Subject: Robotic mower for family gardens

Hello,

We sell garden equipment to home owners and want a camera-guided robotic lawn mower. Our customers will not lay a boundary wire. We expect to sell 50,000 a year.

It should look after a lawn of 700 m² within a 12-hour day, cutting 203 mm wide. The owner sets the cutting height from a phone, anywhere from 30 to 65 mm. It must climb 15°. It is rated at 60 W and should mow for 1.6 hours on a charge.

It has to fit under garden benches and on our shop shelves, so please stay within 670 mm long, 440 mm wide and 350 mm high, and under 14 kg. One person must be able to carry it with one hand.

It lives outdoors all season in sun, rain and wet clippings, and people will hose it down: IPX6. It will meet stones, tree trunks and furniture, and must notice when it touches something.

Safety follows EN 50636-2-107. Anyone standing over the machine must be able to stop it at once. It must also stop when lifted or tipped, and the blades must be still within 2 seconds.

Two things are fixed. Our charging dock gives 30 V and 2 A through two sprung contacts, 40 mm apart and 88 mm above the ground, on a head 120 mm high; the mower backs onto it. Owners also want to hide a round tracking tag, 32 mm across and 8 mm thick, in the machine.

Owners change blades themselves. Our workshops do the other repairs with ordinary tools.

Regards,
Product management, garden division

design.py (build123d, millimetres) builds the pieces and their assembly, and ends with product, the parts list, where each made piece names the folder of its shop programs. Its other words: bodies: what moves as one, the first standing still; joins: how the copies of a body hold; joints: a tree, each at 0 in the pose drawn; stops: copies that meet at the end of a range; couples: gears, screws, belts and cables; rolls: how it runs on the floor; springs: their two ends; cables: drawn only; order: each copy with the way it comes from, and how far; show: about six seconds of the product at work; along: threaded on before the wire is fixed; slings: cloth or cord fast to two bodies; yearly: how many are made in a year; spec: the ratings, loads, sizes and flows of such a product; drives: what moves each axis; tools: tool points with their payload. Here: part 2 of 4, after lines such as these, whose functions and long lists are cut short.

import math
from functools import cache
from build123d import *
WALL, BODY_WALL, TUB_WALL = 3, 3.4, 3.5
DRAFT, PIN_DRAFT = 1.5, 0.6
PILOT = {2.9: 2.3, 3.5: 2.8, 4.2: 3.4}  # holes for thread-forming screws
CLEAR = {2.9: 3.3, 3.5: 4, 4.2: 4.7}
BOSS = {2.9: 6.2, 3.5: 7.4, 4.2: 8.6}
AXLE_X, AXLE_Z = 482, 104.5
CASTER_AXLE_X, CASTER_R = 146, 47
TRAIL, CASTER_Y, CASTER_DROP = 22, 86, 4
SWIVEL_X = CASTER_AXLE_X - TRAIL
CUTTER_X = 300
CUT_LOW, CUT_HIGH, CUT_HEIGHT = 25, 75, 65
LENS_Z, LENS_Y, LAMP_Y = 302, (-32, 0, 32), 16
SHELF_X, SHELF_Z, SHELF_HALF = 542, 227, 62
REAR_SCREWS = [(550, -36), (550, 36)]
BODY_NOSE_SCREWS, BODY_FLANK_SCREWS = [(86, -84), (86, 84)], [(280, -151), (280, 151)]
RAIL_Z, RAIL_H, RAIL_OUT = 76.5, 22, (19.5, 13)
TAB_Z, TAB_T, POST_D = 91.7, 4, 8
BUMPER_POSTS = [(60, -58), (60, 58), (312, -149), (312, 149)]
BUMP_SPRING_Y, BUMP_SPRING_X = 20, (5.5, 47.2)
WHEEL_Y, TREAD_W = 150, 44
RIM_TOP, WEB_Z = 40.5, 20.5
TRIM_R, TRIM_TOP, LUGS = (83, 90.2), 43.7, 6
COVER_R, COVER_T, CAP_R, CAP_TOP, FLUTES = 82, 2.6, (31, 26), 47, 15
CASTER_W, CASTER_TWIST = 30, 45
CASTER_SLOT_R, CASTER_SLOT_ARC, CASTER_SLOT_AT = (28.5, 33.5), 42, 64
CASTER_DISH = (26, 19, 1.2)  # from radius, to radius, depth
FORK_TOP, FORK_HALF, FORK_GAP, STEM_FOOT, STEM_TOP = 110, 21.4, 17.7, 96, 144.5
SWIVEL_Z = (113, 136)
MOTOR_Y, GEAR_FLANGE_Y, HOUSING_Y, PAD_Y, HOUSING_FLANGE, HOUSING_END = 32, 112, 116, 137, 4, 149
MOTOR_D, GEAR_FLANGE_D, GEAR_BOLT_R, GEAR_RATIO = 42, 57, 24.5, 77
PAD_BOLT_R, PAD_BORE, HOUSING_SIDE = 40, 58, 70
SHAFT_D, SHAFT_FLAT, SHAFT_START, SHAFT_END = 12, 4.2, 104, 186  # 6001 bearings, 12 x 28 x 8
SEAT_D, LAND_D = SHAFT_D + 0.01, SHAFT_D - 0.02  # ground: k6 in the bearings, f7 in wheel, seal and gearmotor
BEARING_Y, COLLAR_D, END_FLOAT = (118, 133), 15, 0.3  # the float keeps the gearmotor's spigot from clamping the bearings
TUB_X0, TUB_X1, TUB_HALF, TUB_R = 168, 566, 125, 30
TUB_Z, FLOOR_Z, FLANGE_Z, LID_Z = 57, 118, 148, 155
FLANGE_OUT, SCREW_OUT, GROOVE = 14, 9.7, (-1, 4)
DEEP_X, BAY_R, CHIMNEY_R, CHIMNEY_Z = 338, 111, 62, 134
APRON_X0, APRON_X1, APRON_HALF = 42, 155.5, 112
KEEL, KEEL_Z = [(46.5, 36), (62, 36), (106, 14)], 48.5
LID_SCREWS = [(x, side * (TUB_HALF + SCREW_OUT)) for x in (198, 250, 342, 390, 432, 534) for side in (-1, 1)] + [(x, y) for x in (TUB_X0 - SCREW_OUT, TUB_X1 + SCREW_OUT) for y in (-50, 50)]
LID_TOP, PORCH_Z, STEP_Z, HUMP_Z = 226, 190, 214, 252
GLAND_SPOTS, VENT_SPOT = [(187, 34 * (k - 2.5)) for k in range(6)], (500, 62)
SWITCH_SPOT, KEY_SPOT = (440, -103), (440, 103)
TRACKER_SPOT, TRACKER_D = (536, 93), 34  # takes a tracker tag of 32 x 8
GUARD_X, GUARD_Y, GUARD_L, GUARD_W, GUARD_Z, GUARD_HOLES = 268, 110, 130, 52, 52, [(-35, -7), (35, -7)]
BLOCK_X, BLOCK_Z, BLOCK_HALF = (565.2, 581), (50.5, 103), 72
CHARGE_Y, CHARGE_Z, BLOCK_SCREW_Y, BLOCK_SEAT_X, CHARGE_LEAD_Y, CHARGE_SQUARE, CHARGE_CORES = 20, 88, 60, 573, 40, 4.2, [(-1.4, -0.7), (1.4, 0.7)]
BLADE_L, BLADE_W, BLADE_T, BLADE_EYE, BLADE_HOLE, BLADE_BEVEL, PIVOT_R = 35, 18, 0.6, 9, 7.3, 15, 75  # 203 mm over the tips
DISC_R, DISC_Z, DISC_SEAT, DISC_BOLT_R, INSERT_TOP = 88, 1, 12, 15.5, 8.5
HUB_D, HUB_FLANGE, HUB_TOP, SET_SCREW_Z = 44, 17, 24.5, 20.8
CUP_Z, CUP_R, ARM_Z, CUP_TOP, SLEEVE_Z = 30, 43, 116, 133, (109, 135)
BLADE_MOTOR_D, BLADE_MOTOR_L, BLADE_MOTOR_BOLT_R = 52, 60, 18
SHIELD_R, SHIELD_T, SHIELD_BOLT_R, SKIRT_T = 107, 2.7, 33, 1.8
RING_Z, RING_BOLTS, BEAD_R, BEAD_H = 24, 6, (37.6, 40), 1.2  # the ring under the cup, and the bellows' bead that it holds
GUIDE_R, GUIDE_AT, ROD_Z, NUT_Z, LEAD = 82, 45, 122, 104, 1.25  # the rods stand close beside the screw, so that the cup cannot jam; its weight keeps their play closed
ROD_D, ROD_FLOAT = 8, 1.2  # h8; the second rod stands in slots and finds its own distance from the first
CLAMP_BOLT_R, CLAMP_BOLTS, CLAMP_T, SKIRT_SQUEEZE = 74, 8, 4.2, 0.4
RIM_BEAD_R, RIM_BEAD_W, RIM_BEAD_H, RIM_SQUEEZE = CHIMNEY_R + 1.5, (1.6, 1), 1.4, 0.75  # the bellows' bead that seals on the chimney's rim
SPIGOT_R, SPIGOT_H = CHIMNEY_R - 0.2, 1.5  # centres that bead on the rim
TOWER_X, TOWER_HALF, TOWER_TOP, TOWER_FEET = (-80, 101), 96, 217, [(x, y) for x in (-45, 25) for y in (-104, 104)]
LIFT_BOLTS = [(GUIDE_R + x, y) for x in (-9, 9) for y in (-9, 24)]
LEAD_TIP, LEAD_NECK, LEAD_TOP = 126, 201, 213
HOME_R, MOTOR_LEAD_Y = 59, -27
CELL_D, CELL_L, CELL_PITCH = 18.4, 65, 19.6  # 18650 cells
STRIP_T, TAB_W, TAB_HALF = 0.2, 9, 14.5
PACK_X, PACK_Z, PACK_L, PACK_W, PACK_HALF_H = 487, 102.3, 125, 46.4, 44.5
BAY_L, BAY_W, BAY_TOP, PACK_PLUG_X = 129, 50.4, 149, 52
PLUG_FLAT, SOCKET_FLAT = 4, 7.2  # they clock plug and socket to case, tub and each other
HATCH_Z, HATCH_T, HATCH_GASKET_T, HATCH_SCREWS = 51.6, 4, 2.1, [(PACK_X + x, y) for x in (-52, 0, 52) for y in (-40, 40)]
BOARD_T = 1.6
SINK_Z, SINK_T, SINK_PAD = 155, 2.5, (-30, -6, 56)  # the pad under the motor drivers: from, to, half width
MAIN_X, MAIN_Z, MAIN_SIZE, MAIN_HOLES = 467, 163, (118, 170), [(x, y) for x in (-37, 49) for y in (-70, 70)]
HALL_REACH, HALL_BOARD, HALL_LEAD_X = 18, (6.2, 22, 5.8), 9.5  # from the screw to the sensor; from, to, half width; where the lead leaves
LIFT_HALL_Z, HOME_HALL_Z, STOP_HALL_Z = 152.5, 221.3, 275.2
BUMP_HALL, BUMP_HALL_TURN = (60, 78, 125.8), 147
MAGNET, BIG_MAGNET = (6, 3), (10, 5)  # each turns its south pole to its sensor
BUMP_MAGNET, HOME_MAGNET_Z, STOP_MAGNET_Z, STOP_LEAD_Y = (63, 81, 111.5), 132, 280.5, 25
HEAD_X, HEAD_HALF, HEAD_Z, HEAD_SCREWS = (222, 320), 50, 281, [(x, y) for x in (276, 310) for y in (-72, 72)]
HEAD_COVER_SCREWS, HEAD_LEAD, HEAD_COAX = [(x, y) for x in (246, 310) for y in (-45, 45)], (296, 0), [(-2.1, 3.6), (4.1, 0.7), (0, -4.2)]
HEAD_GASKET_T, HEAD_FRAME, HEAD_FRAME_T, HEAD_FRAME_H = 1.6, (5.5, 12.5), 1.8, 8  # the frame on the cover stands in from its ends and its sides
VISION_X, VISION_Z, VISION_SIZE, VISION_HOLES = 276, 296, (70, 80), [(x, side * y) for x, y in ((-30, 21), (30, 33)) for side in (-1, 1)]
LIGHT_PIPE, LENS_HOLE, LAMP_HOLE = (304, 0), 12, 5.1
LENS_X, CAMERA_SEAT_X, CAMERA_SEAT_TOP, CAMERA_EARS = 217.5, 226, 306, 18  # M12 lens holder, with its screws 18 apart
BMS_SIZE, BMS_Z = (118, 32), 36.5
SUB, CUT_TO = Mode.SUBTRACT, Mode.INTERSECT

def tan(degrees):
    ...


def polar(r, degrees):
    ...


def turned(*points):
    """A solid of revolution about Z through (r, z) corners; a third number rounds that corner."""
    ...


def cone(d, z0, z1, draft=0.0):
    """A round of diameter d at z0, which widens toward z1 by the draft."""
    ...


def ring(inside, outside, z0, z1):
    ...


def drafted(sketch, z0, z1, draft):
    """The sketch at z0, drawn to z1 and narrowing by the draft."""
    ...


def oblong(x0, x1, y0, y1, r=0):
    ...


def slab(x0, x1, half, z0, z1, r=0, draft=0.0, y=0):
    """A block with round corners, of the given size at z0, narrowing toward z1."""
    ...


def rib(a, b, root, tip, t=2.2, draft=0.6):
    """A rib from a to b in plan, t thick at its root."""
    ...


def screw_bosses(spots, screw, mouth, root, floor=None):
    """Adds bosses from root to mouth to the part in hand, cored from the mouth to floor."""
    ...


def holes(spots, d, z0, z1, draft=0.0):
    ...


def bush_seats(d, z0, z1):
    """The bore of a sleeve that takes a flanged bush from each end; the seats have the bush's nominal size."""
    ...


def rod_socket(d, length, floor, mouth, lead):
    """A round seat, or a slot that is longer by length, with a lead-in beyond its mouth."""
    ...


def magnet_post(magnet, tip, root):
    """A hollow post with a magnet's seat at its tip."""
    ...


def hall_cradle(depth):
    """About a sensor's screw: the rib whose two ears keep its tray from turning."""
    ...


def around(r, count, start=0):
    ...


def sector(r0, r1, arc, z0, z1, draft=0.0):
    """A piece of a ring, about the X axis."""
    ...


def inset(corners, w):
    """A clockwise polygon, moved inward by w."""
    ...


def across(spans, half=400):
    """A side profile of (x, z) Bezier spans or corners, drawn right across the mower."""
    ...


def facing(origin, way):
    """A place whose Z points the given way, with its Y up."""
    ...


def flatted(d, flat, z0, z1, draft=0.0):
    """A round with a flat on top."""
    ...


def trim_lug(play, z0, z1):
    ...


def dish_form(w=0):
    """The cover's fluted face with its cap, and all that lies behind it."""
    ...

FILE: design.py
def make_wheel_cover():
    catch = WEB_Z - 0.05
    with BuildPart() as cover:
        add(dish_form())
        add([dish_form(COVER_T), ring(2 * COVER_R - 5, 2 * COVER_R + 2, 20, RIM_TOP - 1.5)], mode=SUB)
        with PolarLocations(0, LUGS, 90):
            add(trim_lug(0, TRIM_TOP - 1.6, TRIM_TOP - 0.05))
        # legs that snap through the hub's web; the ramps behind their barbs let the cover be prised off
        leg = turned((COVER_R - 1.9, RIM_TOP), (COVER_R - 1.5, catch - 4.5), (COVER_R - 0.5, catch - 4.5), (COVER_R + 0.95, catch - 1), (COVER_R + 0.95, catch - 0.45), (COVER_R + 0.27, catch), (COVER_R + 0.03, RIM_TOP))
        with PolarLocations(0, LUGS):
            add(leg & slab(70, 95, 6.5, RIM_TOP, 10, 0, 1))
    return cover.part


# ---------------------------------------------------------------- drive units; Z points outward from the mower's middle
def housing_blank():
    face, back = PAD_Y, PAD_Y + HOUSING_FLANGE
    with BuildPart() as housing:
        add(slab(-HOUSING_SIDE / 2, HOUSING_SIDE / 2, HOUSING_SIDE / 2, face, back, 7, 3))
        add([cone(GEAR_FLANGE_D + 0.4, face, HOUSING_Y - 0.4, -1.2), cone(33, back, HOUSING_END, -5)])
        add(turned((17.2, HOUSING_Y - 1), (25.9, HOUSING_Y - 1), (25.1, face + 0.5, 1), (18, face + 0.5, 1)), mode=SUB)
        with Locations(*around(GEAR_BOLT_R, 4)):
            add(cone(6, HOUSING_Y - 0.4, face + 1, 1.5))
        add(turned((0, HOUSING_Y - 1), (13.75, HOUSING_Y - 1), (13.2, back - 0.4), (11.75, back - 0.4), (11.45, HOUSING_END), (0, HOUSING_END)), mode=SUB)
        add(turned((29.5, face), (32.6, face), (32.4, face + 1.5), (29.7, face + 1.5)), mode=SUB)
        holes(around(PAD_BOLT_R, 4, 45), CLEAR[4.2], face, back, 3)
    return housing.part


def make_axle_housing():
    with BuildPart() as housing:
        add(housing_blank())
        add(cone(80, HOUSING_Y, HOUSING_Y - 2), mode=SUB)
        add([cone(28, HOUSING_Y, BEARING_Y[1] + 8 + END_FLOAT), cone(24, HOUSING_Y, HOUSING_END), cone(29, HOUSING_Y, HOUSING_Y + 0.5, -45)], mode=SUB)
        holes(around(GEAR_BOLT_R, 4), 3, HOUSING_Y, HOUSING_Y + 9)
        holes(around(GEAR_BOLT_R, 4), 2.5, HOUSING_Y, HOUSING_Y + 11)
    return housing.part


SHAFT_SHOULDER = WHEEL_Y + WEB_Z - 0.5
SHAFT_FLATS = [(SHAFT_START, HOUSING_Y + 1), (WHEEL_Y - 0.5, SHAFT_SHOULDER)]


def make_wheel_shaft():
    r, land, collar = SHAFT_D / 2, LAND_D / 2, (BEARING_Y[0] + 8, BEARING_Y[1])
    with BuildPart() as shaft:
        add(turned((0, SHAFT_START), (land - 0.5, SHAFT_START), (land, SHAFT_START + 0.5), (land, collar[0]), (COLLAR_D / 2, collar[0]), (COLLAR_D / 2, collar[1]), (land, collar[1]), (land, SHAFT_SHOULDER - 0.4),
                   (land - 0.4, SHAFT_SHOULDER), (4, SHAFT_SHOULDER), (4, SHAFT_END - 0.8), (3.2, SHAFT_END), (0, SHAFT_END)))
        add([cone(SEAT_D, y, y + 8) for y in BEARING_Y])
        for z0, z1 in SHAFT_FLATS:
            add(slab(-r, r, 2, z0, z1, y=SHAFT_FLAT + 2), mode=SUB)
    return shaft.part


def make_drive_motor():
    """Stator, ring gear and flange of the bought gearmotor."""
    r, split = MOTOR_D / 2, MOTOR_Y + 44
    with BuildPart() as case:
        add(turned((0, MOTOR_Y), (r, MOTOR_Y, 2), (r, split - 0.5), (r - 0.5, split), (r, split + 0.5), (r, GEAR_FLANGE_Y), (GEAR_FLANGE_D / 2, GEAR_FLANGE_Y), (GEAR_FLANGE_D / 2, HOUSING_Y), (13.97, HOUSING_Y), (13.97, BEARING_Y[0]),
                   (11, BEARING_Y[0]), (11, GEAR_FLANGE_Y - 3), (17, GEAR_FLANGE_Y - 3), (17, split + 2), (2.55, split + 2), (2.55, split - 4), (11, split - 4), (11, MOTOR_Y + 9), (2.55, MOTOR_Y + 9), (2.55, MOTOR_Y + 2.9), (0, MOTOR_Y + 2.9)))
        holes(around(GEAR_BOLT_R, 4), 3.4, GEAR_FLANGE_Y, HOUSING_Y)
    return case.part


def make_drive_rotor():
    split = MOTOR_Y + 44
    return turned((0, MOTOR_Y + 3), (2.5, MOTOR_Y + 3), (2.5, MOTOR_Y + 9.1), (10.5, MOTOR_Y + 9.1), (10.5, split - 4.1), (2.5, split - 4.1), (2.5, split + 2.5), (4, split + 2.5), (4, split + 11), (0, split + 11))


def make_drive_output():
    """The last planet carrier, with its hollow output."""
    start = MOTOR_Y + 46.1
    with BuildPart() as carrier:
        add(turned((4.5, start), (16.9, start), (16.9, GEAR_FLANGE_Y - 3.1), (10.95, GEAR_FLANGE_Y - 3.1), (10.95, HOUSING_Y + 0.5), (0, HOUSING_Y + 0.5), (0, start + 9.5), (4.5, start + 9.5)))
        add(flatted(SHAFT_D + 0.06, SHAFT_FLAT + 0.03, SHAFT_START - 1, HOUSING_Y + 1), mode=SUB)
    return carrier.part


# ---------------------------------------------------------------- casters
def make_caster_half():
    """Two of these are welded rim to rim; Z points outward along the axle."""
    side, (brim, floor, deep) = CASTER_W / 2, CASTER_DISH
    with BuildPart() as half:
        add(turned((9.5, 0), (CASTER_R, 0), (CASTER_R - 0.4, side, 11), (brim, side), (floor, side - deep), (13.2, side - deep), (12.8, side), (11.4, side), (10.9, side - 0.5), (10.9, side - 7), (9.7, side - 7)))
        add(turned((13.3, 0), (CASTER_R - 3, 0), (CASTER_R - 3.4, side - 3, 8), (brim, side - 3), (floor, side - 3 - deep), (13.6, side - 3 - deep, 1)), mode=SUB)
        with PolarLocations(0, 4):
            add(sector(*CASTER_SLOT_R, CASTER_SLOT_ARC, side - 4, side + 1), mode=SUB)
        with PolarLocations(0, 4, 45):
            add(rib((12.5, 0), (39, 0), side - 2.5, 4, 1.8))
        # a tongue on one side of the rim and a step on the other
        add(sector(CASTER_R - 3, CASTER_R - 1.7, 170, 0, -1.2).moved(Rot(0, 0, 90 + CASTER_TWIST / 2)))
        add(sector(CASTER_R - 4, CASTER_R - 1.6, 172, 0, 1.4).moved(Rot(0, 0, CASTER_TWIST / 2 - 90)), mode=SUB)
    return half.part


def make_caster_cap():
    """Spaces the wheel from the fork and keeps grass from the bearing."""
    return turned((4.1, 0), (5.9, 0), (6, 0.6), (13, 0.6), (12.9, 2), (6.5, 2.5), (4.1, 2.5))


def make_caster_fork():
    """About its swivel axis, with the floor at 0."""
    nose = 7
    with BuildPart() as fork:
        add(slab(-18, 37, FORK_HALF, FORK_TOP, CASTER_R - nose - 1, 6, 0.6))
        with BuildSketch(Plane.XZ) as cheek:
            Polygon((-20, FORK_TOP), (-20, 96), (-3, 62), (TRAIL + nose - 1, CASTER_R - 2.3 * nose), (38, 96), (38, FORK_TOP), align=None)
            fillet(cheek.vertices().sort_by(Axis.Y)[0], nose)
        extrude(amount=30, both=True, mode=CUT_TO)
        add([slab(-40, 60, FORK_GAP, 36, 98, 0, 0.5), slab(-14.6, 33.6, FORK_GAP - 62 * tan(0.5), 98, FORK_TOP - 3.2, 2.5, 0.5)], mode=SUB)
        add(cone(16, STEM_FOOT, FORK_TOP - 1, 1))
        for end in ((0, -FORK_GAP), (0, FORK_GAP), (-15.5, 0), (34.5, 0)):
            add(rib((0, 0), end, FORK_TOP - 2, 99))
        add(make_caster_stem(), mode=SUB)
        add(cone(8.1, -30, 30).moved(facing((TRAIL, 0, CASTER_R), (0, -1, 0))), mode=SUB)
    return fork.part


STEM_GROOVE = SWIVEL_Z[1] + 1 + CASTER_DROP
AXLE_SEAT = FORK_HALF - 0.5
STEM_D, AXLE_D = 9.9, 7.96  # in plain bearings of 10, and in 608 bearings, 8 x 22 x 7
STEM_SHAPE = [(0, STEM_FOOT), (4.5, STEM_FOOT), (5, STEM_FOOT + 0.8), (5, FORK_TOP), (8, FORK_TOP, 0.4), (8, FORK_TOP + 2, 0.4), (STEM_D / 2, FORK_TOP + 2), (STEM_D / 2, STEM_TOP - 0.5), (STEM_D / 2 - 0.5, STEM_TOP),
              (3.05, STEM_TOP), (3.05, STEM_TOP - 1), (0, STEM_TOP - 1)]
AXLE_SHAPE = [(0, -AXLE_SEAT - 2.4), (5.5, -AXLE_SEAT - 2.4, 0.6), (5.5, -AXLE_SEAT), (AXLE_D / 2, -AXLE_SEAT), (AXLE_D / 2, AXLE_SEAT + 2.4), (AXLE_D / 2 - 0.5, AXLE_SEAT + 2.9), (0, AXLE_SEAT + 2.9)]


def make_caster_stem():
    with BuildPart() as stem:
        add(turned(*STEM_SHAPE))
        add(ring(8, STEM_D + 1, STEM_GROOVE, STEM_GROOVE + 1.05), mode=SUB)
    return stem.part


def make_caster_axle():
    with BuildPart() as axle:
        add(turned(*AXLE_SHAPE))
        add(ring(7, AXLE_D + 1, AXLE_SEAT, AXLE_SEAT + 0.95), mode=SUB)
    return axle.part


# ---------------------------------------------------------------- chassis
def rim_outline(out, z0, z1, draft):
    """The tub's plan, moved out from its wall."""
    return slab(TUB_X0 - out, TUB_X1 + out, TUB_HALF + out, z0, z1, TUB_R + out, draft)


def battery_bay(w=0):
    return slab(PACK_X - BAY_L / 2 - w, PACK_X + BAY_L / 2 + w, BAY_W / 2 + w, TUB_Z - 1, BAY_TOP + w, 7 + w, 0.8)


MAIN_SCREWS = [(MAIN_X + x, y) for x, y in MAIN_HOLES]
PEDESTAL_Z = SINK_Z - 12


def tub_form(w=0):
    """The sealed tub: shallow over casters and cutter, deep round motors and battery."""
    up = 8 * bool(w)
    with BuildPart() as tub:
        add(rim_outline(up * tan(DRAFT) - w, FLANGE_Z + WALL + up, TUB_Z + w, DRAFT))
        add(across([(100, TUB_Z - 5), (DEEP_X + 1.7 + w, TUB_Z - 5), (DEEP_X + w, FLOOR_Z + w), (100, FLOOR_Z + w)]), mode=SUB)
        with Locations((CUTTER_X, 0)):
            add(cone(2 * (BAY_R + w), FLOOR_Z + w, TUB_Z - 5, DRAFT), mode=SUB)
        add(battery_bay(w), mode=SUB)
        holes([TRACKER_SPOT], TRACKER_D + 2 * w, TUB_Z + 14 + w, TUB_Z - 1, PIN_DRAFT)
        holes(MAIN_SCREWS, 10.5 + 1.8 * w, PEDESTAL_Z - TUB_WALL + w, TUB_Z - 1, 1.2)
    return tub.part


def over_apron():
    return across([(20, 124), (122, FLANGE_Z + WALL), (APRON_X1 + 1, FLANGE_Z + WALL), (APRON_X1 + 1, 200), (20, 200)])


def post_well(x, y, w=0):
    """The hollow post on which the bumper hangs."""
    return cone(18 - 1.7 * w, TAB_Z + TAB_T + 0.3 + w, (FLOOR_Z + 2 if x < 100 else FLANGE_Z + 2) + w, 0.8).moved(Pos(x, y))


def apron_form(w=0):
    """The open tray in front that carries the casters, with the keel that guards the blades."""
    with BuildPart() as apron:
        with BuildSketch(mode=Mode.PRIVATE) as tray:
            add(oblong(APRON_X0 + w, APRON_X1 - w, w - APRON_HALF, APRON_HALF - w))
            fillet(tray.vertices().group_by(Axis.X)[0], 60 - w)
        add(drafted(tray.sketch, FLANGE_Z + WALL + 2 * bool(w), FLOOR_Z + w, 1))
        with BuildSketch(mode=Mode.PRIVATE) as keel:
            Polygon(*inset([*KEEL, *[(x, -y) for x, y in KEEL[::-1]]], w)[::-1], align=None)
            fillet(keel.vertices(), 7 - w)
        add(drafted(keel.sketch, FLOOR_Z + w + 0.5, KEEL_Z + w, 1))
    return apron.part


def motor_pad():
    """The seat of a drive unit; Z points outward."""
    wall = TUB_HALF - 2.6
    with BuildPart() as pad:
        add(cone(PAD_BORE + 8.4, PAD_Y, wall, 1))
        with Locations(*around(PAD_BOLT_R, 4, 45)):
            add(cone(BOSS[4.2], PAD_Y, wall + 0.4, 1))
        with PolarLocations(0, 4, 45):
            add(rib((PAD_BORE / 2 + 2, 0), (PAD_BOLT_R - 2, 0), wall + 0.4, PAD_Y - 2))
    return pad.part


DRIVE_SIDES = [facing((AXLE_X, 0, AXLE_Z), (0, side, 0)) for side in (-1, 1)]
REARWARD = lambda y, z: facing((0, y, z), (1, 0, 0))
SWIVELS = [(SWIVEL_X, -CASTER_Y), (SWIVEL_X, CASTER_Y)]
LIFT_HALLS = [(SWIVEL_X, HALL_REACH - CASTER_Y), (SWIVEL_X, CASTER_Y - HALL_REACH)]
about_cutter = lambda spots: [(CUTTER_X + x, y) for x, y in spots]
RODS, HOME_SPOT = [polar(GUIDE_R, side * GUIDE_AT) for side in (-1, 1)], polar(HOME_R, GUIDE_AT)
CLAMP_SCREWS = around(CLAMP_BOLT_R, CLAMP_BOLTS, 180 / CLAMP_BOLTS)
HOME_HALL = Pos(*HOME_SPOT, HOME_HALL_Z) * Rot(0, 0, GUIDE_AT - 90) * Pos(-HALL_REACH, 0)
BUMP_HALLS = [Pos(BUMP_HALL[0], side * BUMP_HALL[1], BUMP_HALL[2]) * Rot(0, 0, side * BUMP_HALL_TURN) * Pos(-HALL_REACH, 0) for side in (-1, 1)]
TUB_HALLS = [*BUMP_HALLS, *(Pos(x, y, LIFT_HALL_Z) * Rot(0, 0, math.copysign(90, y)) for x, y in LIFT_HALLS)]
RING_SCREWS, SHIELD_SCREWS = around(SHIELD_BOLT_R, RING_BOLTS, 30), around(SHIELD_BOLT_R, 3)
GUARD_SCREWS = [(GUARD_X + x, side * (GUARD_Y + y)) for side in (-1, 1) for x, y in GUARD_HOLES]


def make_tub():
    top, floor = FLANGE_Z + WALL, FLOOR_Z + TUB_WALL
    with BuildPart() as tub:
        # wall, flange and the gasket's groove
        add([tub_form(), rim_outline(FLANGE_OUT, top, FLANGE_Z, 2), rim_outline(GROOVE[1] + 2, top, LID_Z, 1)])
        add(rim_outline(GROOVE[1], LID_Z, top, 1) - rim_outline(GROOVE[0], top, LID_Z, 1), mode=SUB)
        for (x0, y), (x1, _) in zip(BODY_FLANK_SCREWS, BUMPER_POSTS[2:]):
            add(slab(x0 - 9, x1 + 13, 14, top, FLANGE_Z, 8, 2, y=math.copysign(abs(y) - 4.5, y)))
        with Locations(*LID_SCREWS):
            add([cone(BOSS[3.5], LID_Z, top, 1), cone(BOSS[3.5], FLANGE_Z - 12, FLANGE_Z, 1)])
        for side in DRIVE_SIDES:
            add(motor_pad().moved(side))
        # apron, tied to the wall by webs
        add(apron_form() - over_apron())
        for y in (-100, -78, -20, 20, 78, 100):
            add(rib((APRON_X1 - 2, y), (TUB_X0 + 2.5, y), FLANGE_Z + 1, FLOOR_Z + 1, 2.8))
        add([post_well(*spot) for spot in BUMPER_POSTS])
        for y in (-BUMP_SPRING_Y, BUMP_SPRING_Y):
            add([rib((APRON_X0 + 2, y + dy), (KEEL[0][0] + 2.5, y + dy), FLOOR_Z + 1, RAIL_Z + dz, 2.4, 0.5) for dy, dz in ((-6.1, -7), (0, 5.4), (6.1, -7))])
        for y in (-BLOCK_SCREW_Y, BLOCK_SCREW_Y):
            add(cone(BOSS[3.5], BLOCK_SEAT_X, TUB_X1 - 3, 1).moved(REARWARD(y, CHARGE_Z)))
        add([tub_form(TUB_WALL), battery_bay(), apron_form(TUB_WALL), *[post_well(*spot, WALL) for spot in BUMPER_POSTS]], mode=SUB)

        # cutter opening with its chimney, ribs, rod sockets and bosses
        with Locations((CUTTER_X, 0)):
            add(cone(2 * CHIMNEY_R + 6, CHIMNEY_Z, floor - 1, 1))
            add([rib(polar(CHIMNEY_R + 2, a), polar(BAY_R - 1, a), floor - 1, floor + 6) for a in (-GUIDE_AT, GUIDE_AT, *((k + 0.5) * 360 / CLAMP_BOLTS for k in range(CLAMP_BOLTS)))])
            add(cone(2 * CHIMNEY_R, CHIMNEY_Z, FLOOR_Z - 1, 1), mode=SUB)
        for y in (-70, -25, 25, 70):
            add(rib((TUB_X0 + 2, y), (CUTTER_X - 108, y), floor - 1, floor + 8))
        for spot, d, length in zip(about_cutter(RODS), (ROD_D - 0.08, ROD_D + 0.05), (0, ROD_FLOAT)):
            with Locations(spot):
                add(cone(14, SLEEVE_Z[0] - 1 + CUT_LOW, floor - 1, 1))
                add(rod_socket(d, length, ROD_Z, ROD_Z + 8, floor + 13), mode=SUB)
        screw_bosses(about_cutter(CLAMP_SCREWS), 3.5, CHIMNEY_Z + SKIRT_T, floor - 1, floor)
        screw_bosses(about_cutter(TOWER_FEET), 4.2, CHIMNEY_Z, floor - 1, floor - 0.5)
        screw_bosses(MAIN_SCREWS, 3.5, SINK_Z, PEDESTAL_Z - 1, PEDESTAL_Z)

        # floor: screws of guards and hatch, switch, key and the battery's socket
        with Locations(*GUARD_SCREWS):
            add(cone(BOSS[3.5], FLOOR_Z + 14, FLOOR_Z + 2, 1))
        holes(GUARD_SCREWS, PILOT[3.5] + 0.1, FLOOR_Z, FLOOR_Z + 11.5, -PIN_DRAFT)
        with Locations(*HATCH_SCREWS):
            add(cone(BOSS[3.5], TUB_Z + 14, TUB_Z + 2, 1))
        holes(HATCH_SCREWS, PILOT[3.5] + 0.1, TUB_Z, TUB_Z + 11.5, -PIN_DRAFT)
        add(turned((11, TUB_Z + 1), (11.2, TUB_Z - 7), (12.9, TUB_Z - 7), (13.1, TUB_Z + 1)).moved(Pos(*SWITCH_SPOT)))  # keeps sticks off the switch
        holes([SWITCH_SPOT], 12.2, TUB_Z - 1, TUB_Z + 4)
        holes([KEY_SPOT], 16.2, TUB_Z - 1, TUB_Z + 4)
        add(flatted(16.2, SOCKET_FLAT + 0.1, BAY_TOP - 1, BAY_TOP + 4).moved(Pos(PACK_X + PACK_PLUG_X, 0)), mode=SUB)
        # tapered ribs that lead the pack to its socket and keep its weight off the plug
        for side in (-1, 1):
            add([rib((PACK_X + x, side * (PACK_W / 2 - 0.3)), (PACK_X + x, side * (BAY_W / 2 + 1.6)), BAY_TOP + 1, TUB_Z + 8, 3.2) for x in (-35, 35)])
            add([rib((PACK_X + side * (PACK_L / 2 - 0.3), y), (PACK_X + side * (BAY_L / 2 + 1.6), y), BAY_TOP + 1, TUB_Z + 8, 3.2) for y in (-13, 13)])

        # caster towers, sensor bosses and the bumper's spigots
        for x, y in SWIVELS:
            add([cone(18, SWIVEL_Z[0], FLOOR_Z + 1, 1).moved(Pos(x, y)), cone(18, SWIVEL_Z[1], FLOOR_Z + 1, 1).moved(Pos(x, y))])
            add([rib((x, y), end, floor - 1, floor + 11) for end in ((APRON_X1 - 2, y), (x, math.copysign(APRON_HALF - 2, y)), (x, 0), (x - 26, y))])
        add(rib((SWIVEL_X, -4), (SWIVEL_X, 4), floor - 1, floor + 11))
        with Locations(*SWIVELS):
            add(bush_seats(12, *SWIVEL_Z), mode=SUB)
        screw_bosses(LIFT_HALLS, 3.5, LIFT_HALL_Z, floor - 1, floor)
        with Locations(*BUMP_HALLS):
            add(cone(BOSS[3.5], 0, floor - 1 - BUMP_HALL[2], 1))
            add(cone(PILOT[3.5] + 0.1, 0, FLOOR_Z - 1 - BUMP_HALL[2], -PIN_DRAFT), mode=SUB)
        add([hall_cradle(at.position.Z - floor + 1).moved(at) for at in TUB_HALLS])
        holes([(94, 0)], 6, KEEL_Z - 1, KEEL_Z + 4)
        with Locations(*BUMPER_POSTS):
            add([cone(POST_D, TAB_Z - 0.3, TAB_Z + TAB_T + 1), cone(7.6, TAB_Z + 14, TAB_Z + TAB_T + 2, 1)])
        holes(BUMPER_POSTS, PILOT[4.2] + 0.1, TAB_Z - 0.3, TAB_Z + 14, -PIN_DRAFT)

        # holes for lid, body, drive units and charging block
        holes(LID_SCREWS, PILOT[3.5] + 0.1, LID_Z, FLANGE_Z - 10, -PIN_DRAFT)
        holes(BODY_NOSE_SCREWS, CLEAR[4.2], FLOOR_Z - 1, floor + 1)
        holes(BODY_FLANK_SCREWS, CLEAR[4.2], FLANGE_Z - 1, top + 1)
        for side in DRIVE_SIDES:
            add(cone(PAD_BORE, TUB_HALF - 8, PAD_Y, 0.6).moved(side), mode=SUB)
            add([cone(PILOT[4.2] + 0.1, PAD_Y, TUB_HALF - 1, -PIN_DRAFT).moved(side * Pos(*spot)) for spot in around(PAD_BOLT_R, 4, 45)], mode=SUB)
        add([cone(PILOT[3.5] + 0.1, BLOCK_SEAT_X, TUB_X1 - 2.4, -PIN_DRAFT).moved(REARWARD(y, CHARGE_Z)) for y in (-BLOCK_SCREW_Y, BLOCK_SCREW_Y)], mode=SUB)
        add(cone(9, TUB_X1 - 6, TUB_X1).moved(REARWARD(CHARGE_LEAD_Y, CHARGE_Z)), mode=SUB)
    return tub.part


def make_main_gasket():
    """Drawn free: the lid squeezes it by 1.1."""
    middle = sum(GROOVE) / 2
    with BuildPart() as gasket:
        add(rim_outline(middle + 1.6, FLANGE_Z + WALL, LID_Z + 1.1, 0))
        add(rim_outline(middle - 1.6, FLANGE_Z + WALL, LID_Z + 1.1, 0), mode=SUB)
        fillet(gasket.edges().group_by(Axis.Z)[-1], 1)
    return gasket.part


def lid_form(w=0):
    side = [(140, 130), (140, PORCH_Z), (207, PORCH_Z), (208.5, LID_TOP), (535, LID_TOP), (536, STEP_Z), (560, STEP_Z), (574, 176), (574, 130)]
    with BuildPart() as lid:
        add(rim_outline(GROOVE[0] + WALL - w + bool(w) * tan(DRAFT), LID_Z - bool(w), LID_TOP + 1, DRAFT))
        add(across(inset(side, w)), mode=CUT_TO)
        add(slab(CUTTER_X - 89 + w, CUTTER_X + 110 - w, 108 - w, LID_TOP - 5, HUMP_Z - w, 22 - w, 2))
        fillet(lid.edges().group_by(Axis.Z)[-1], 8 - w)
    return lid.part


def make_lid():
    with BuildPart() as lid:
        add([lid_form(), rim_outline(FLANGE_OUT, LID_Z, LID_Z + WALL, 2)])
        for x in (226, 296, 366, 502):
            add([rib((x, side * (TUB_HALF - 1)), (x, side * (TUB_HALF + 3.5)), LID_Z + 1, LID_TOP - 2, 2.8, 0.5) for side in (-1, 1)])
        add(lid_form(TUB_WALL), mode=SUB)
        for y in (-100, -65, -30, 0, 30, 100):
            add(rib((CUTTER_X + 112, y), (533, y), LID_TOP - 2, LID_TOP - 14, 2.4))
        for x in (440, 470):
            add(rib((x, 2 - TUB_HALF), (x, TUB_HALF - 2), LID_TOP - 2, LID_TOP - 13, 2.4))
        with Locations(*REAR_SCREWS):
            add([cone(BOSS[4.2] + 0.4, SHELF_Z - BODY_WALL, STEP_Z - 1, 1), cone(BOSS[4.2], STEP_Z - 7, STEP_Z - 2, 1)])
        holes(REAR_SCREWS, PILOT[4.2] + 0.1, SHELF_Z, STEP_Z - 4.6, -PIN_DRAFT)
        holes(LID_SCREWS, CLEAR[3.5], LID_Z - 1, LID_Z + 4)
        holes(GLAND_SPOTS, 12.3, PORCH_Z - 4, PORCH_Z + 1)
        holes([VENT_SPOT], 12.3, LID_TOP - 4, LID_TOP + 1)
    return lid.part


def guard_section(w=0):
    """Flange, wall and sole of a blade guard, seen along it; Y points outward."""
    lean = (FLOOR_Z - GUARD_Z) * tan(2)
    return [(-15, FLOOR_Z - w), (WALL - w, FLOOR_Z - w), (WALL + lean - w, GUARD_Z + WALL - w), (GUARD_W, GUARD_Z + WALL - w)]


def make_blade_guard():
    half = GUARD_L / 2
    with BuildPart() as guard:
        with BuildSketch(Plane.YZ):
            Polygon(*guard_section(WALL), *guard_section()[::-1], align=None)
        extrude(amount=half, both=True)
        add(slab(-half, half, 80, GUARD_Z, FLOOR_Z, 0, 1), mode=CUT_TO)
        for x in (-54, -18, 18, 54):
            add(rib((x, WALL), (x, GUARD_W - 4), GUARD_Z + 2, GUARD_Z + 14, 2.2))
        for x in (-45, -36, -27, -9, 0, 9, 27, 36, 45):
            add(slab(x - 2.2, x + 2.2, 17, GUARD_Z + WALL, GUARD_Z, 2, 2, y=29), mode=SUB)
        holes(GUARD_HOLES, CLEAR[3.5], FLOOR_Z - WALL, FLOOR_Z)
        # a driver reaches the screws of body and bumper through the sole
        holes([(side * (x - GUARD_X), y - GUARD_Y) for x, y in (BODY_FLANK_SCREWS[1], BUMPER_POSTS[3]) for side in (-1, 1)], 8, GUARD_Z, GUARD_Z + WALL, 2)
    return guard.part

def make_tracker_cap():
    r = TRACKER_D / 2 + 0.25
    return turned((0, -2), (r + 3, -2, 1), (r + 3, 0), (r, 0), (r - 0.05, 4), (r - 0.6, 5), (r - 2.2, 5), (r - 2.4, 0), (0, 0))


def block_form(w=0):
    side = [(BLOCK_X[0] - 20, 30), (BLOCK_X[0] - 20, 120), (BLOCK_X[1], 120), (BLOCK_X[1], 76), (BLOCK_X[1] - 7.5, 30)]
    cup = slab(-BLOCK_HALF + w, BLOCK_HALF - w, (BLOCK_Z[1] - BLOCK_Z[0]) / 2 - w, BLOCK_X[0] - bool(w), BLOCK_X[1] + 1, 6 - w, 2)
    return cup.moved(REARWARD(0, sum(BLOCK_Z) / 2)) & across(inset(side, w))


def make_charge_block():
    with BuildPart() as block:
        add(block_form())
        add(block_form(2.5), mode=SUB)
        for side in (-1, 1):
            at = REARWARD(side * BLOCK_SCREW_Y, CHARGE_Z)
            add(cone(11.6, BLOCK_SEAT_X, BLOCK_X[1] - 1, 1.5).moved(at))
            add([cone(7.4, BLOCK_SEAT_X + 2, BLOCK_X[1] + 1, 1.5).moved(at), cone(CLEAR[3.5], BLOCK_SEAT_X - 1, BLOCK_X[1]).moved(at)], mode=SUB)
            add(charge_square(0.08, BLOCK_X[1] - 4, BLOCK_X[1] + 1).moved(REARWARD(side * CHARGE_Y, CHARGE_Z)), mode=SUB)
    return block.part


CHARGE_SHANK, CHARGE_NECK, CHARGE_THREAD_END = 13, 1.5, -2.2
CHARGE_PIN = [(0, -CHARGE_SHANK), (1.5, -CHARGE_SHANK), (2, 0.5 - CHARGE_SHANK), (2, -CHARGE_NECK), (2.9, -CHARGE_NECK), (2.9, 0), (4.5, 0), (4.5, 2, 1), (0, 2)]
RAIN_PIN = [(0, -11), (1.1, -11), (1.5, -10.5), (1.5, 0), (3, 0), (3, 1.5, 0.5), (0, 1.5)]


def charge_square(play, z0, z1):
    half = CHARGE_SQUARE / 2 + play
    return slab(-half, half, half, z0, z1)


def make_charge_pin():
    """Its square neck keeps it from turning in the block."""
    with BuildPart() as pin:
        add(turned(*CHARGE_PIN))
        add(cone(8, -CHARGE_NECK, 0) - charge_square(0, -CHARGE_NECK, 0), mode=SUB)
    return pin.part


def make_rain_pin():
    return turned(*RAIN_PIN)


# ---------------------------------------------------------------- cutter, about its axis with the blades' underside at 0
PIVOTS = around(PIVOT_R, 3)


def make_blade():
    edge = BLADE_W / 2
    with BuildPart() as blade:
        add(slab(-BLADE_EYE, BLADE_L - BLADE_EYE, edge, 0, BLADE_T, 1))
        holes([(0, 0)], BLADE_HOLE, 0, BLADE_T)
        with BuildSketch(Plane.YZ):
            for side in (-1, 1):
                Polygon(*[(side * edge, 0), (side * edge, 1), (side * (edge - 1 / tan(BLADE_BEVEL)), 1)][::side], align=None)
        extrude(amount=BLADE_L, both=True, mode=SUB)
    return blade.part


def cross(span, width):
    a, b = span / 2, width / 2
    return [(x * c - y * s, x * s + y * c) for c, s in ((1, 0), (0, 1), (-1, 0), (0, -1)) for x, y in ((a, -b), (a, b), (b, b))]


def recess(span, width, z0, z1):
    with BuildSketch() as outline:
        Polygon(*cross(span, width), align=None)
    return drafted(outline.sketch, z0, z1, 0)


BLADE_RECESS = (4.6, 1.1, -0.8)  # span, width, floor
BLADE_SCREW = [(0, -2.8), (5.5, -2.8, 1), (5.5, -0.2), (3.5, -0.2), (3.5, DISC_Z), (2, DISC_Z), (2, INSERT_TOP - 0.5), (1.5, INSERT_TOP), (0, INSERT_TOP)]


def make_blade_screw():
    """M4 shoulder screw with a PH2 recess."""
    with BuildPart() as screw:
        add(turned(*BLADE_SCREW))
        add(recess(*BLADE_RECESS, BLADE_SCREW[0][1]), mode=SUB)
    return screw.part


def make_disc():
    top = DISC_Z + WALL
    with BuildPart() as disc:
        add(turned((7.1, DISC_SEAT - WALL), (24, DISC_SEAT - WALL, 4), (44, DISC_Z, 8), (DISC_R, DISC_Z, 2), (DISC_R + 0.1, top + 4), (DISC_R - 2.2, top + 4), (DISC_R - 2.4, top), (44.6, top, 5), (24.6, DISC_SEAT, 4), (7.1, DISC_SEAT)))
        with PolarLocations(0, 6):
            add(rib((38, 0), (DISC_R - 1.5, 0), top - 0.4, top + 3.5, 2))
        with Locations(*PIVOTS):
            add(cone(10, INSERT_TOP, top - 1, 1))
            add([cone(5, INSERT_TOP - 6, INSERT_TOP), cone(4.2, DISC_Z, INSERT_TOP)], mode=SUB)
        holes(around(DISC_BOLT_R, 4, 45), 4.5, DISC_SEAT - 4, DISC_SEAT + 1)
    return disc.part


def hub_blank():
    with BuildPart() as hub:
        add(turned((3.5, DISC_SEAT - WALL), (6.85, DISC_SEAT - WALL), (7, DISC_SEAT), (HUB_D / 2, DISC_SEAT), (HUB_D / 2 - 0.2, HUB_FLANGE, 0.8), (9.4, HUB_FLANGE, 0.8), (9.1, HUB_TOP), (3.85, HUB_TOP)))
    return hub.part


SET_SCREW = facing((0, 0, SET_SCREW_Z), (0, 1, 0))


def make_disc_hub():
    with BuildPart() as hub:
        add(hub_blank())
        add([cone(8, 0, HUB_TOP), cone(4, 0, 12).moved(SET_SCREW)], mode=SUB)
        holes(around(DISC_BOLT_R, 4, 45), 4, DISC_SEAT, HUB_FLANGE)
    return hub.part


def make_shield():
    under = RING_Z - SHIELD_T
    with BuildPart() as shield:
        add(turned((24.6, 14.5), (26.4, 14.5), (26.7, under), (47, under), (99, 17.5, 5), (SHIELD_R - 2.6, 3), (SHIELD_R, 3), (101, 20, 7), (47.3, RING_Z), (24.3, RING_Z)))
        holes(SHIELD_SCREWS, CLEAR[3.5], under - 1, RING_Z + 1, 0.5)
        holes(RING_SCREWS, 7.4, under - 1, RING_Z + 1, 0.5)
    return shield.part


def make_cup_ring():
    """Its heel seats on the cup's floor, so that the screws squeeze the bellows by a fixed amount; the groove holds the bead."""
    seat = CUP_Z - SKIRT_T
    groove = seat - BEAD_H + SKIRT_SQUEEZE / 2
    with BuildPart() as clamp:
        add(turned((28, RING_Z), (45, RING_Z), (44.9, seat, 0.5), (BEAD_R[1] + 0.5, seat), (BEAD_R[1] + 0.3, groove), (BEAD_R[0] - 0.3, groove), (BEAD_R[0] - 0.4, CUP_Z), (28.2, CUP_Z)))
        holes(RING_SCREWS + SHIELD_SCREWS, CLEAR[3.5], RING_Z, CUP_Z, 1)
    return clamp.part


BELLOWS_TOP = CHIMNEY_Z - CUT_HEIGHT


def bellows_line():
    """The outer line of its four folds."""
    step = (BELLOWS_TOP - SPIGOT_H - 0.5 - CUP_Z) / 7
    return [(48 if k % 2 == 0 else 59.5, CUP_Z + 0.5 + k * step) for k in range(8)]


def make_bellows():
    """Its lower flange and both beads are drawn free; cup ring and clamp ring squeeze them."""
    low, folds = CUP_Z - SKIRT_T - SKIRT_SQUEEZE, bellows_line()
    inner = [(r - 2.6, z) for r, z in folds[1:]]
    top, tip = BELLOWS_TOP + SKIRT_T, BELLOWS_TOP - RIM_SQUEEZE
    under, root, crest = tip + RIM_BEAD_H, RIM_BEAD_W[0] / 2, RIM_BEAD_W[1] / 2
    bead = [(BEAD_R[0], low - BEAD_H), (BEAD_R[1], low - BEAD_H), (BEAD_R[1] + 0.2, low)]
    spigot = [(SPIGOT_R - 0.3, folds[-1][1], 0.5), (SPIGOT_R, under)]
    rim_bead = [(RIM_BEAD_R - root, under), (RIM_BEAD_R - crest, tip, 0.5), (RIM_BEAD_R + crest, tip, 0.5), (RIM_BEAD_R + root, under)]
    return turned(*bead, (46.8, low), *folds, *spigot, *rim_bead, (CHIMNEY_R + 4, under), (CHIMNEY_R + 4, top), (inner[-1][0], top), *inner[::-1], (45.2, CUP_Z + 0.5), (45, CUP_Z), (BEAD_R[0], CUP_Z))


def make_clamp_ring():
    with BuildPart() as clamp:
        with BuildSketch(mode=Mode.PRIVATE) as outline:
            Circle(CHIMNEY_R + 8)
            with Locations(*CLAMP_SCREWS):
                Circle(6)
        add(drafted(outline.sketch, 0, CLAMP_T, 2))
        add(cone(2 * CHIMNEY_R - 6, 0, CLAMP_T, 2), mode=SUB)
        holes(CLAMP_SCREWS, CLEAR[3.5], 0, CLAMP_T, 1)
    return clamp.part


def arms(w=0):
    with BuildSketch() as outline:
        with PolarLocations(GUIDE_R - 22, 3, -GUIDE_AT, 3 * GUIDE_AT):
            SlotCenterToCenter(44, 2 * (12.5 - w))
    return outline.sketch


def cup_room(w=0):
    return cone(2 * (CUP_R - w), CUP_Z + w, CUP_TOP + w, 0.7)


def make_motor_cup():
    deck = ARM_Z + WALL
    with BuildPart() as cup:
        # three channel arms: two guide sleeves and the nut's seat
        add([drafted(arms(), deck, ARM_Z, 1), drafted(arms(), deck, CUP_TOP - 2, 1)])
        add(drafted(arms(2), CUP_TOP, deck, 1), mode=SUB)
        add([cone(2 * CUP_R, CUP_Z, deck, 0.7), cone(2 * (CUP_R + (deck - CUP_Z) * tan(0.7)), deck, CUP_TOP, -1)])
        add(cup_room(WALL), mode=SUB)
        with Locations(*RODS):
            add([cone(15, SLEEVE_Z[0], ARM_Z + 1, 1), cone(15, SLEEVE_Z[1], ARM_Z + 1, 0.6)])
            add(bush_seats(10, *SLEEVE_Z), mode=SUB)
        with Locations((GUIDE_R, 0)):
            add(cone(18, NUT_Z + 2, ARM_Z + 1, 1))
            add([cone(NUT_D - 0.1, ARM_Z, ARM_Z - 8), cone(NUT_D - 0.1, ARM_Z - 8, NUT_Z, 10), cone(9.5, ARM_Z, deck + 1)], mode=SUB)
        with Locations(HOME_SPOT):
            add(magnet_post(BIG_MAGNET, HOME_MAGNET_Z + BIG_MAGNET[1], deck - 1))
        # floor: seal seat, motor screws, blind bosses for ring and shield
        add(cone(21, CUP_Z - 4, CUP_Z + 1, 1))
        add([cone(16, CUP_Z - 2, CUP_Z + 4), cone(9, CUP_Z - 5, CUP_Z)], mode=SUB)
        holes(around(BLADE_MOTOR_BOLT_R, 4, 45), 4.5, CUP_Z - 1, CUP_Z + 4)
        with Locations(*RING_SCREWS, *SHIELD_SCREWS):
            add(cone(BOSS[3.5], CUP_Z + 13.5, CUP_Z + 2, 1))
        holes(RING_SCREWS + SHIELD_SCREWS, PILOT[3.5] + 0.1, CUP_Z, CUP_Z + 11.5, -PIN_DRAFT)
    return cup.part


def make_blade_motor():
    r, face = BLADE_MOTOR_D / 2, CUP_Z + WALL
    end = face + BLADE_MOTOR_L
    with BuildPart() as case:
        add(turned((4.05, face), (r, face, 1), (r, face + 10), (r - 0.6, face + 10), (r - 0.6, end - 10), (r, end - 10), (r, end, 2), (0, end), (0, end - 2.9), (4.05, end - 2.9), (4.05, end - 11), (14, end - 11), (14, face + 11), (4.05, face + 11)))
        holes(around(BLADE_MOTOR_BOLT_R, 4, 45), 4, face, face + 9)
    return case.part


def make_blade_rotor():
    """The shaft ends flush with the hub and is tapped for the screw that keeps it on; the set screw drives through a flat that is closed at both ends."""
    face, tip = CUP_Z + WALL, DISC_SEAT - WALL
    end = face + BLADE_MOTOR_L
    with BuildPart() as rotor:
        add(turned((0, tip), (3.5, tip), (3.99, tip + 0.5), (3.99, face + 11.1), (13.5, face + 11.1), (13.5, end - 11.1), (3.99, end - 11.1), (3.99, end - 3), (0, end - 3)))
        add([slab(-4, 4, 1, SET_SCREW_Z - 2.2, SET_SCREW_Z + 2.2, y=4.3), cone(4, tip, tip + 10.5)], mode=SUB)
    return rotor.part


def tower_form(w=0):
    with BuildPart() as tower:
        add(slab(TOWER_X[0] + w, TOWER_X[1] - w, TOWER_HALF + 1.5 - w, CHIMNEY_Z - bool(w), TOWER_TOP - 1.2 * w, 24 - w, 0.8))
        fillet(tower.edges().group_by(Axis.Z)[-1], 3.5 - w)
    return tower.part


def tower_notches():
    """The blade motor's lead leaves by the first; a key reaches the lead screw's set screw through the second."""
    return [slab(68, TOWER_X[1] + 10, 9, TOWER_TOP - 20, TOWER_TOP + 1, 4, -2, y=MOTOR_LEAD_Y), slab(TOWER_X[1] - 5, TOWER_X[1] + 10, 3.5, LEAD_TOP - 9, TOWER_TOP + 1, 1, -2)]


def make_lift_tower():
    """About the cutter's axis, with the floor at 0."""
    stop, roof = SLEEVE_Z[1] + 1 + CUT_HIGH, TOWER_TOP - WALL
    with BuildPart() as tower:
        add(tower_form())
        for x, y in TOWER_FEET:
            add(slab(x - 9, x + 9, 9, CHIMNEY_Z, CHIMNEY_Z + WALL, 4, 2, y=y - math.copysign(2, y)))
            add([rib((x + dx, y - math.copysign(8, y)), (x + dx, y + math.copysign(2, y)), CHIMNEY_Z + 1, CHIMNEY_Z + 14, 2) for dx in (-7, 7)])
        add(tower_form(2.5), mode=SUB)
        for spot, length in zip(RODS, (0, ROD_FLOAT)):
            with Locations(spot):
                add([cone(14, stop, roof + 1, 1), cone(14, ROD_Z + 102.5, roof + 1, 1)])
                add(rod_socket(ROD_D + 0.05, length, ROD_Z + 100, stop + 2.5, stop - 0.1), mode=SUB)
        with Locations(HOME_HALL):
            add([cone(BOSS[3.5], 0, -5, 1), cone(BOSS[3.5], -10, -5, 1), hall_cradle(HOME_HALL_Z - TOWER_TOP + 1)])
            add(cone(PILOT[3.5] + 0.1, 0, -10, -PIN_DRAFT), mode=SUB)
        holes([(0, 0)], 84, roof - 1, TOWER_TOP + 1)
        # two ribs grip the blade motor's lead
        add([rib((46, MOTOR_LEAD_Y + dy), (60, MOTOR_LEAD_Y + dy), TOWER_TOP - 1, TOWER_TOP + 8) for dy in (-4.1, 4.1)])
        add(tower_notches(), mode=SUB)
        holes([(GUIDE_R, 0)], 15, roof - 1, TOWER_TOP + 1)
        holes(LIFT_BOLTS, 3.4, roof - 1, TOWER_TOP + 1)
        holes(TOWER_FEET, CLEAR[4.2], CHIMNEY_Z - 1, CHIMNEY_Z + 4)
    return tower.part


def make_lift_motor():
    """Worm gearmotor with its encoder, about its output; its face is at 0."""
    with BuildPart() as case:
        add(slab(-16, 16, 23, 0, 25, 3, y=8))
        add(turned((0, 31), (12.2, 31), (12.2, 62), (11, 62), (11, 75, 1), (0, 75)).moved(facing((0, 0, 12.5), (0, 1, 0))))
        add([cone(6.06, 0, 22), cone(22, 4, 14)], mode=SUB)
        holes([(x - GUIDE_R, y) for x, y in LIFT_BOLTS], 3, 0, 7)
    return case.part


def make_lift_output():
    with BuildPart() as output:
        add([turned((0, -14), (2.4, -14), (3, -13.2), (3, 21.9), (0, 21.9)), cone(21, 4.05, 13.95)])
        add(slab(2.5, 5, 4, -10.6, -7.4), mode=SUB)
    return output.part


LEAD_SET = facing((0, 0, LEAD_TOP - 5), (1, 0, 0))

LEAD_SHAPE = [(0, LEAD_TIP), (3.2, LEAD_TIP), (4, LEAD_TIP + 0.8), (4, LEAD_NECK), (6, LEAD_NECK, 0.5), (6, LEAD_TOP, 0.5), (3.5, LEAD_TOP), (3.03, LEAD_TOP - 0.5), (3.03, LEAD_TOP - 10), (0, LEAD_TOP - 10)]
NUT_D, NUT_FLANGE, NUT_L = 12, 16, 12


def make_lead_screw():
    with BuildPart() as screw:
        add(turned(*LEAD_SHAPE))
        add(cone(3, 0, 8).moved(LEAD_SET), mode=SUB)
    return screw.part


def make_lead_nut():
    return turned((4, 0), (NUT_FLANGE / 2, 0), (NUT_FLANGE / 2, 2), (NUT_D / 2, 2), (NUT_D / 2, NUT_L - 0.5), (NUT_D / 2 - 0.5, NUT_L), (4, NUT_L))


# ---------------------------------------------------------------- battery, about its middle
CELL_SPOTS = [((k - 2.5) * CELL_PITCH, y * CELL_PITCH) for k in range(6) for y in (-0.5, 0.5)]
BMS_HOLES = [(-2 * CELL_PITCH, 0), (2 * CELL_PITCH, 0)]


def make_cell_holder():
    end = CELL_L / 2
    with BuildPart() as holder:
        add(slab(-2.5 * CELL_PITCH, 2.5 * CELL_PITCH, CELL_PITCH / 2, end, end - 8))
        with Locations(*CELL_SPOTS):
            add(cone(21.4, end, end - 8, -DRAFT))
        holes(CELL_SPOTS, CELL_D + 0.2, end, end - 8, PIN_DRAFT)
        # tubes that meet those of the other holder; the welded plates close it in from outside
        with Locations((-CELL_PITCH, 0), (CELL_PITCH, 0)):
            add(cone(8.2, 0, end - 8, PIN_DRAFT))
        holes([(k * CELL_PITCH, 0) for k in (-1, 0, 1)], 5.2, end, 0, PIN_DRAFT)
        with Locations(*BMS_HOLES):
            add(cone(BOSS[2.9], BMS_Z, end, 1))
        holes(BMS_HOLES, PILOT[2.9] + 0.1, BMS_Z, end - 8, -PIN_DRAFT)
    return holder.part


def make_cell_plate():
    with BuildPart() as plate:
        add(slab(-TAB_HALF, TAB_HALF, TAB_HALF, 0, STRIP_T, 3))
        holes([(0, 0)], TAB_W, 0, STRIP_T)
    return plate.part


def make_cell_strip():
    return slab(-TAB_W / 2, TAB_W / 2, TAB_HALF, 0, STRIP_T, 3)


def make_pack_base():
    """The closed half of the battery case; base and shell are welded mouth to mouth."""
    with BuildPart() as shell:
        add(slab(-PACK_L / 2, PACK_L / 2, PACK_W / 2, 0, PACK_HALF_H, 7, 0.6))
        add(slab(2 - PACK_L / 2, PACK_L / 2 - 2, PACK_W / 2 - 2, 0, PACK_HALF_H - 2, 5, 0.6), mode=SUB)
        for x, y in CELL_SPOTS:
            add(rib((x, math.copysign(17.4, y)), (x, math.copysign(PACK_W / 2 - 1.4, y)), PACK_HALF_H - 1, CELL_L / 2, 1.8))
        # a tongue on one side of the rim and a step on the other
        inner = lambda w, z0, z1: slab(w - PACK_L / 2, PACK_L / 2 - w, PACK_W / 2 - w, z0, z1, 7 - w)
        add(inner(1.1, 0, -1.2) - inner(2, 0, -1.2) & slab(-PACK_L, PACK_L, 20, 0, -2, y=20.5))
        add(inner(1, 0, 1.4) & slab(-PACK_L, PACK_L, 20, 0, 2, y=-20), mode=SUB)
    return shell.part


def make_pack_shell():
    with BuildPart() as shell:
        add(make_pack_base())
        add(flatted(10.1, PLUG_FLAT + 0.05, PACK_HALF_H - 3, PACK_HALF_H + 1).moved(Pos(PACK_PLUG_X, 0)), mode=SUB)
    return shell.part


def make_hatch():
    top = HATCH_Z + HATCH_T
    with BuildPart() as hatch:
        add(slab(PACK_X - BAY_L / 2 - 8, PACK_X + BAY_L / 2 + 8, 47, top, HATCH_Z, 10, 5))
        with Locations(*HATCH_SCREWS):
            add(cone(8, TUB_Z, top - 1, 2))
        add(slab(PACK_X - BAY_L / 2 + 0.3, PACK_X + BAY_L / 2 - 0.3, BAY_W / 2 - 0.3, top, top + 2, 6.7, 5) - slab(PACK_X - BAY_L / 2 + 2.3, PACK_X + BAY_L / 2 - 2.3, BAY_W / 2 - 2.3, top + 2, top, 4.7, 5))
        holes(HATCH_SCREWS, CLEAR[3.5], HATCH_Z - 1, TUB_Z + 1, 0.5)
    return hatch.part


def make_hatch_gasket():
    """Closed-cell foam, drawn free: the hatch squeezes it to 1.4."""
    with BuildPart() as gasket:
        add(slab(-BAY_L / 2 - 6.5, BAY_L / 2 + 6.5, BAY_W / 2 + 6.5, 0, HATCH_GASKET_T, 12))
        add(slab(-BAY_L / 2, BAY_L / 2, BAY_W / 2, 0, HATCH_GASKET_T, 7), mode=SUB)
    return gasket.part


def make_pack_pad():
    return slab(-40, 40, 15, 0, 3, 4)


# ---------------------------------------------------------------- camera head
def head_form(w=0):
    side = [(200, 260), (200, 313), (262, 313), (340, 305.4), (340, 260)]
    front = [(-70, 260), (-70, 291), (-42, 315), (42, 315), (70, 291), (70, 260)]
    with BuildPart() as head:
        add(slab(HEAD_X[0] + w, HEAD_X[1] - w, HEAD_HALF - w, HEAD_Z - bool(w), 316, 6 - w, 1.5))
        add(across(inset(side, w)), mode=CUT_TO)
        add(across(inset(front, w)).moved(Pos(HEAD_X[0], 0, 0) * Rot(0, 3.5, 0) * Rot(0, 0, 90)), mode=CUT_TO)
    return head.part


VISION_SCREWS = [(VISION_X + x, y) for x, y in VISION_HOLES]
CHIP_SIDE, CHIP_H, PAD_T, PAD_FREE = 15, 1.4, 1.2, 1.5  # thermal pads as fitted and as drawn
FORWARD = lambda y: facing((0, y, LENS_Z), (-1, 0, 0))
HEAD_FACE = HEAD_X[0] + (LENS_Z - HEAD_Z) * tan(DRAFT)
CARRIER_FACE, GASKET_GAP = facing((HEAD_FACE, 0, LENS_Z), (-1, 0, tan(DRAFT))), 2.8
CAMERA_HOLES = [(-CAMERA_EARS / 2, 0), (CAMERA_EARS / 2, 0)]
CAMERA_SCREWS = [y + ear for y in LENS_Y for ear, _ in CAMERA_HOLES]
SEAT_MILL, SEAT_HALF = 6, 43.4


def carrier_blank():
    with BuildPart() as carrier:
        add([head_form(), slab(HEAD_SCREWS[0][0] - 8, HEAD_SCREWS[-1][0] + 8, HEAD_SCREWS[-1][1] + 8, HEAD_Z, HEAD_Z + WALL, 8, 2)])
        # fins on the wings, which spread the processor's heat
        for x in (284, 290, 296, 302):
            add([rib((x, side * (HEAD_HALF - 2)), (x, side * 78), HEAD_Z + 1, HEAD_Z + 16, 2.4, 1.5) for side in (-1, 1)])
        add(head_form(2.2), mode=SUB)
        roof = head_form(1)
        for x, y in VISION_SCREWS:
            add(cone(5.6, VISION_Z + BOARD_T, 320, 1.5).moved(Pos(x, y)) & roof)
        for x, y in HEAD_COVER_SCREWS:
            add(slab(x - 3.6, x + 3.6, 6, 320, HEAD_Z, 3.2, 1.5, y=y + math.copysign(2.2, y)) & roof)
        # a rib behind each camera screw, with stock for milling
        add([rib((HEAD_X[0] + 1, y), (CAMERA_SEAT_X + 0.9, y), 316, LENS_Z - 4, 5, 1.5) & roof for y in CAMERA_SCREWS])
        # a hollow pad that reaches down to the processor
        seat = VISION_Z + BOARD_T + CHIP_H + PAD_T
        add(slab(VISION_X - 11.5, VISION_X + 11.5, 11.5, 320, seat - 0.6, 4, 4) & roof)
        add([slab(VISION_X - 9.3, VISION_X + 9.3, 9.3, 320, seat + 2.5, 2, 4), slab(VISION_X - 7.8, VISION_X + 7.8, 7.8, seat - 0.6, seat, 0, 10)], mode=SUB)
        holes(HEAD_SCREWS, CLEAR[3.5], HEAD_Z, HEAD_Z + WALL, 3)
    return carrier.part


def make_camera_carrier():
    with BuildPart() as carrier:
        add(carrier_blank())
        # one milled plane and three reamed bores set the cameras parallel
        add(slab(CAMERA_SEAT_X, CAMERA_SEAT_X + SEAT_MILL, SEAT_HALF + SEAT_MILL / 2, HEAD_Z, CAMERA_SEAT_TOP, SEAT_MILL / 2 - 0.01), mode=SUB)
        add([turned((0, -5), (1.1, -5), (1.1, -1.15), (2.45, 0.2), (0, 0.2)).moved(FORWARD(y) * Pos(0, 0, -HEAD_FACE)) for y in CAMERA_SCREWS], mode=SUB)
        add([cone(LENS_HOLE, -HEAD_X[0] - 4, -HEAD_X[0]).moved(FORWARD(y)) for y in LENS_Y], mode=SUB)
        add([cone(LAMP_HOLE, -HEAD_X[0] - 4, -HEAD_X[0]).moved(FORWARD(y)) for y in (-LAMP_Y, LAMP_Y)], mode=SUB)
        holes([LIGHT_PIPE], LAMP_HOLE, 304, 315)
        holes(VISION_SCREWS, PILOT[2.9], VISION_Z, VISION_Z + BOARD_T + 7)
        holes(HEAD_COVER_SCREWS, PILOT[2.9], HEAD_Z, HEAD_Z + 8)
    return carrier.part


HEAD_COVER_Z = HEAD_Z - 3.5


def make_head_cover():
    top = HEAD_COVER_Z + 2.5
    with BuildPart() as cover:
        add(slab(HEAD_X[0], HEAD_X[1], HEAD_HALF, top, HEAD_COVER_Z, 6, 3))
        with Locations(*HEAD_COVER_SCREWS):
            add(cone(5.2, HEAD_Z, top, 3))
        # a frame inside the gasket keeps the cover flat between its screws
        (end, side), t, tip = HEAD_FRAME, HEAD_FRAME_T, top + HEAD_FRAME_H
        add(slab(HEAD_X[0] + end, HEAD_X[1] - end, HEAD_HALF - side, top, tip, 4, PIN_DRAFT) - slab(HEAD_X[0] + end + t, HEAD_X[1] - end - t, HEAD_HALF - side - t, top, tip, 4 - t, -PIN_DRAFT))
        holes(HEAD_COVER_SCREWS, CLEAR[2.9], HEAD_COVER_Z, HEAD_Z)
        holes([HEAD_LEAD], 14, HEAD_COVER_Z, top)
    return cover.part


def make_head_gasket():
    """Closed-cell foam, drawn free: the cover squeezes it to the height of its four studs."""
    with BuildPart() as gasket:
        add(slab(HEAD_X[0], HEAD_X[1] + 1, HEAD_HALF + 1, 0, HEAD_GASKET_T, 6))
        add(slab(HEAD_X[0] + 5, HEAD_X[1] - 5, HEAD_HALF - 12, 0, HEAD_GASKET_T, 4), mode=SUB)
        holes(HEAD_COVER_SCREWS, 5.4, 0, HEAD_GASKET_T)
    return gasket.part
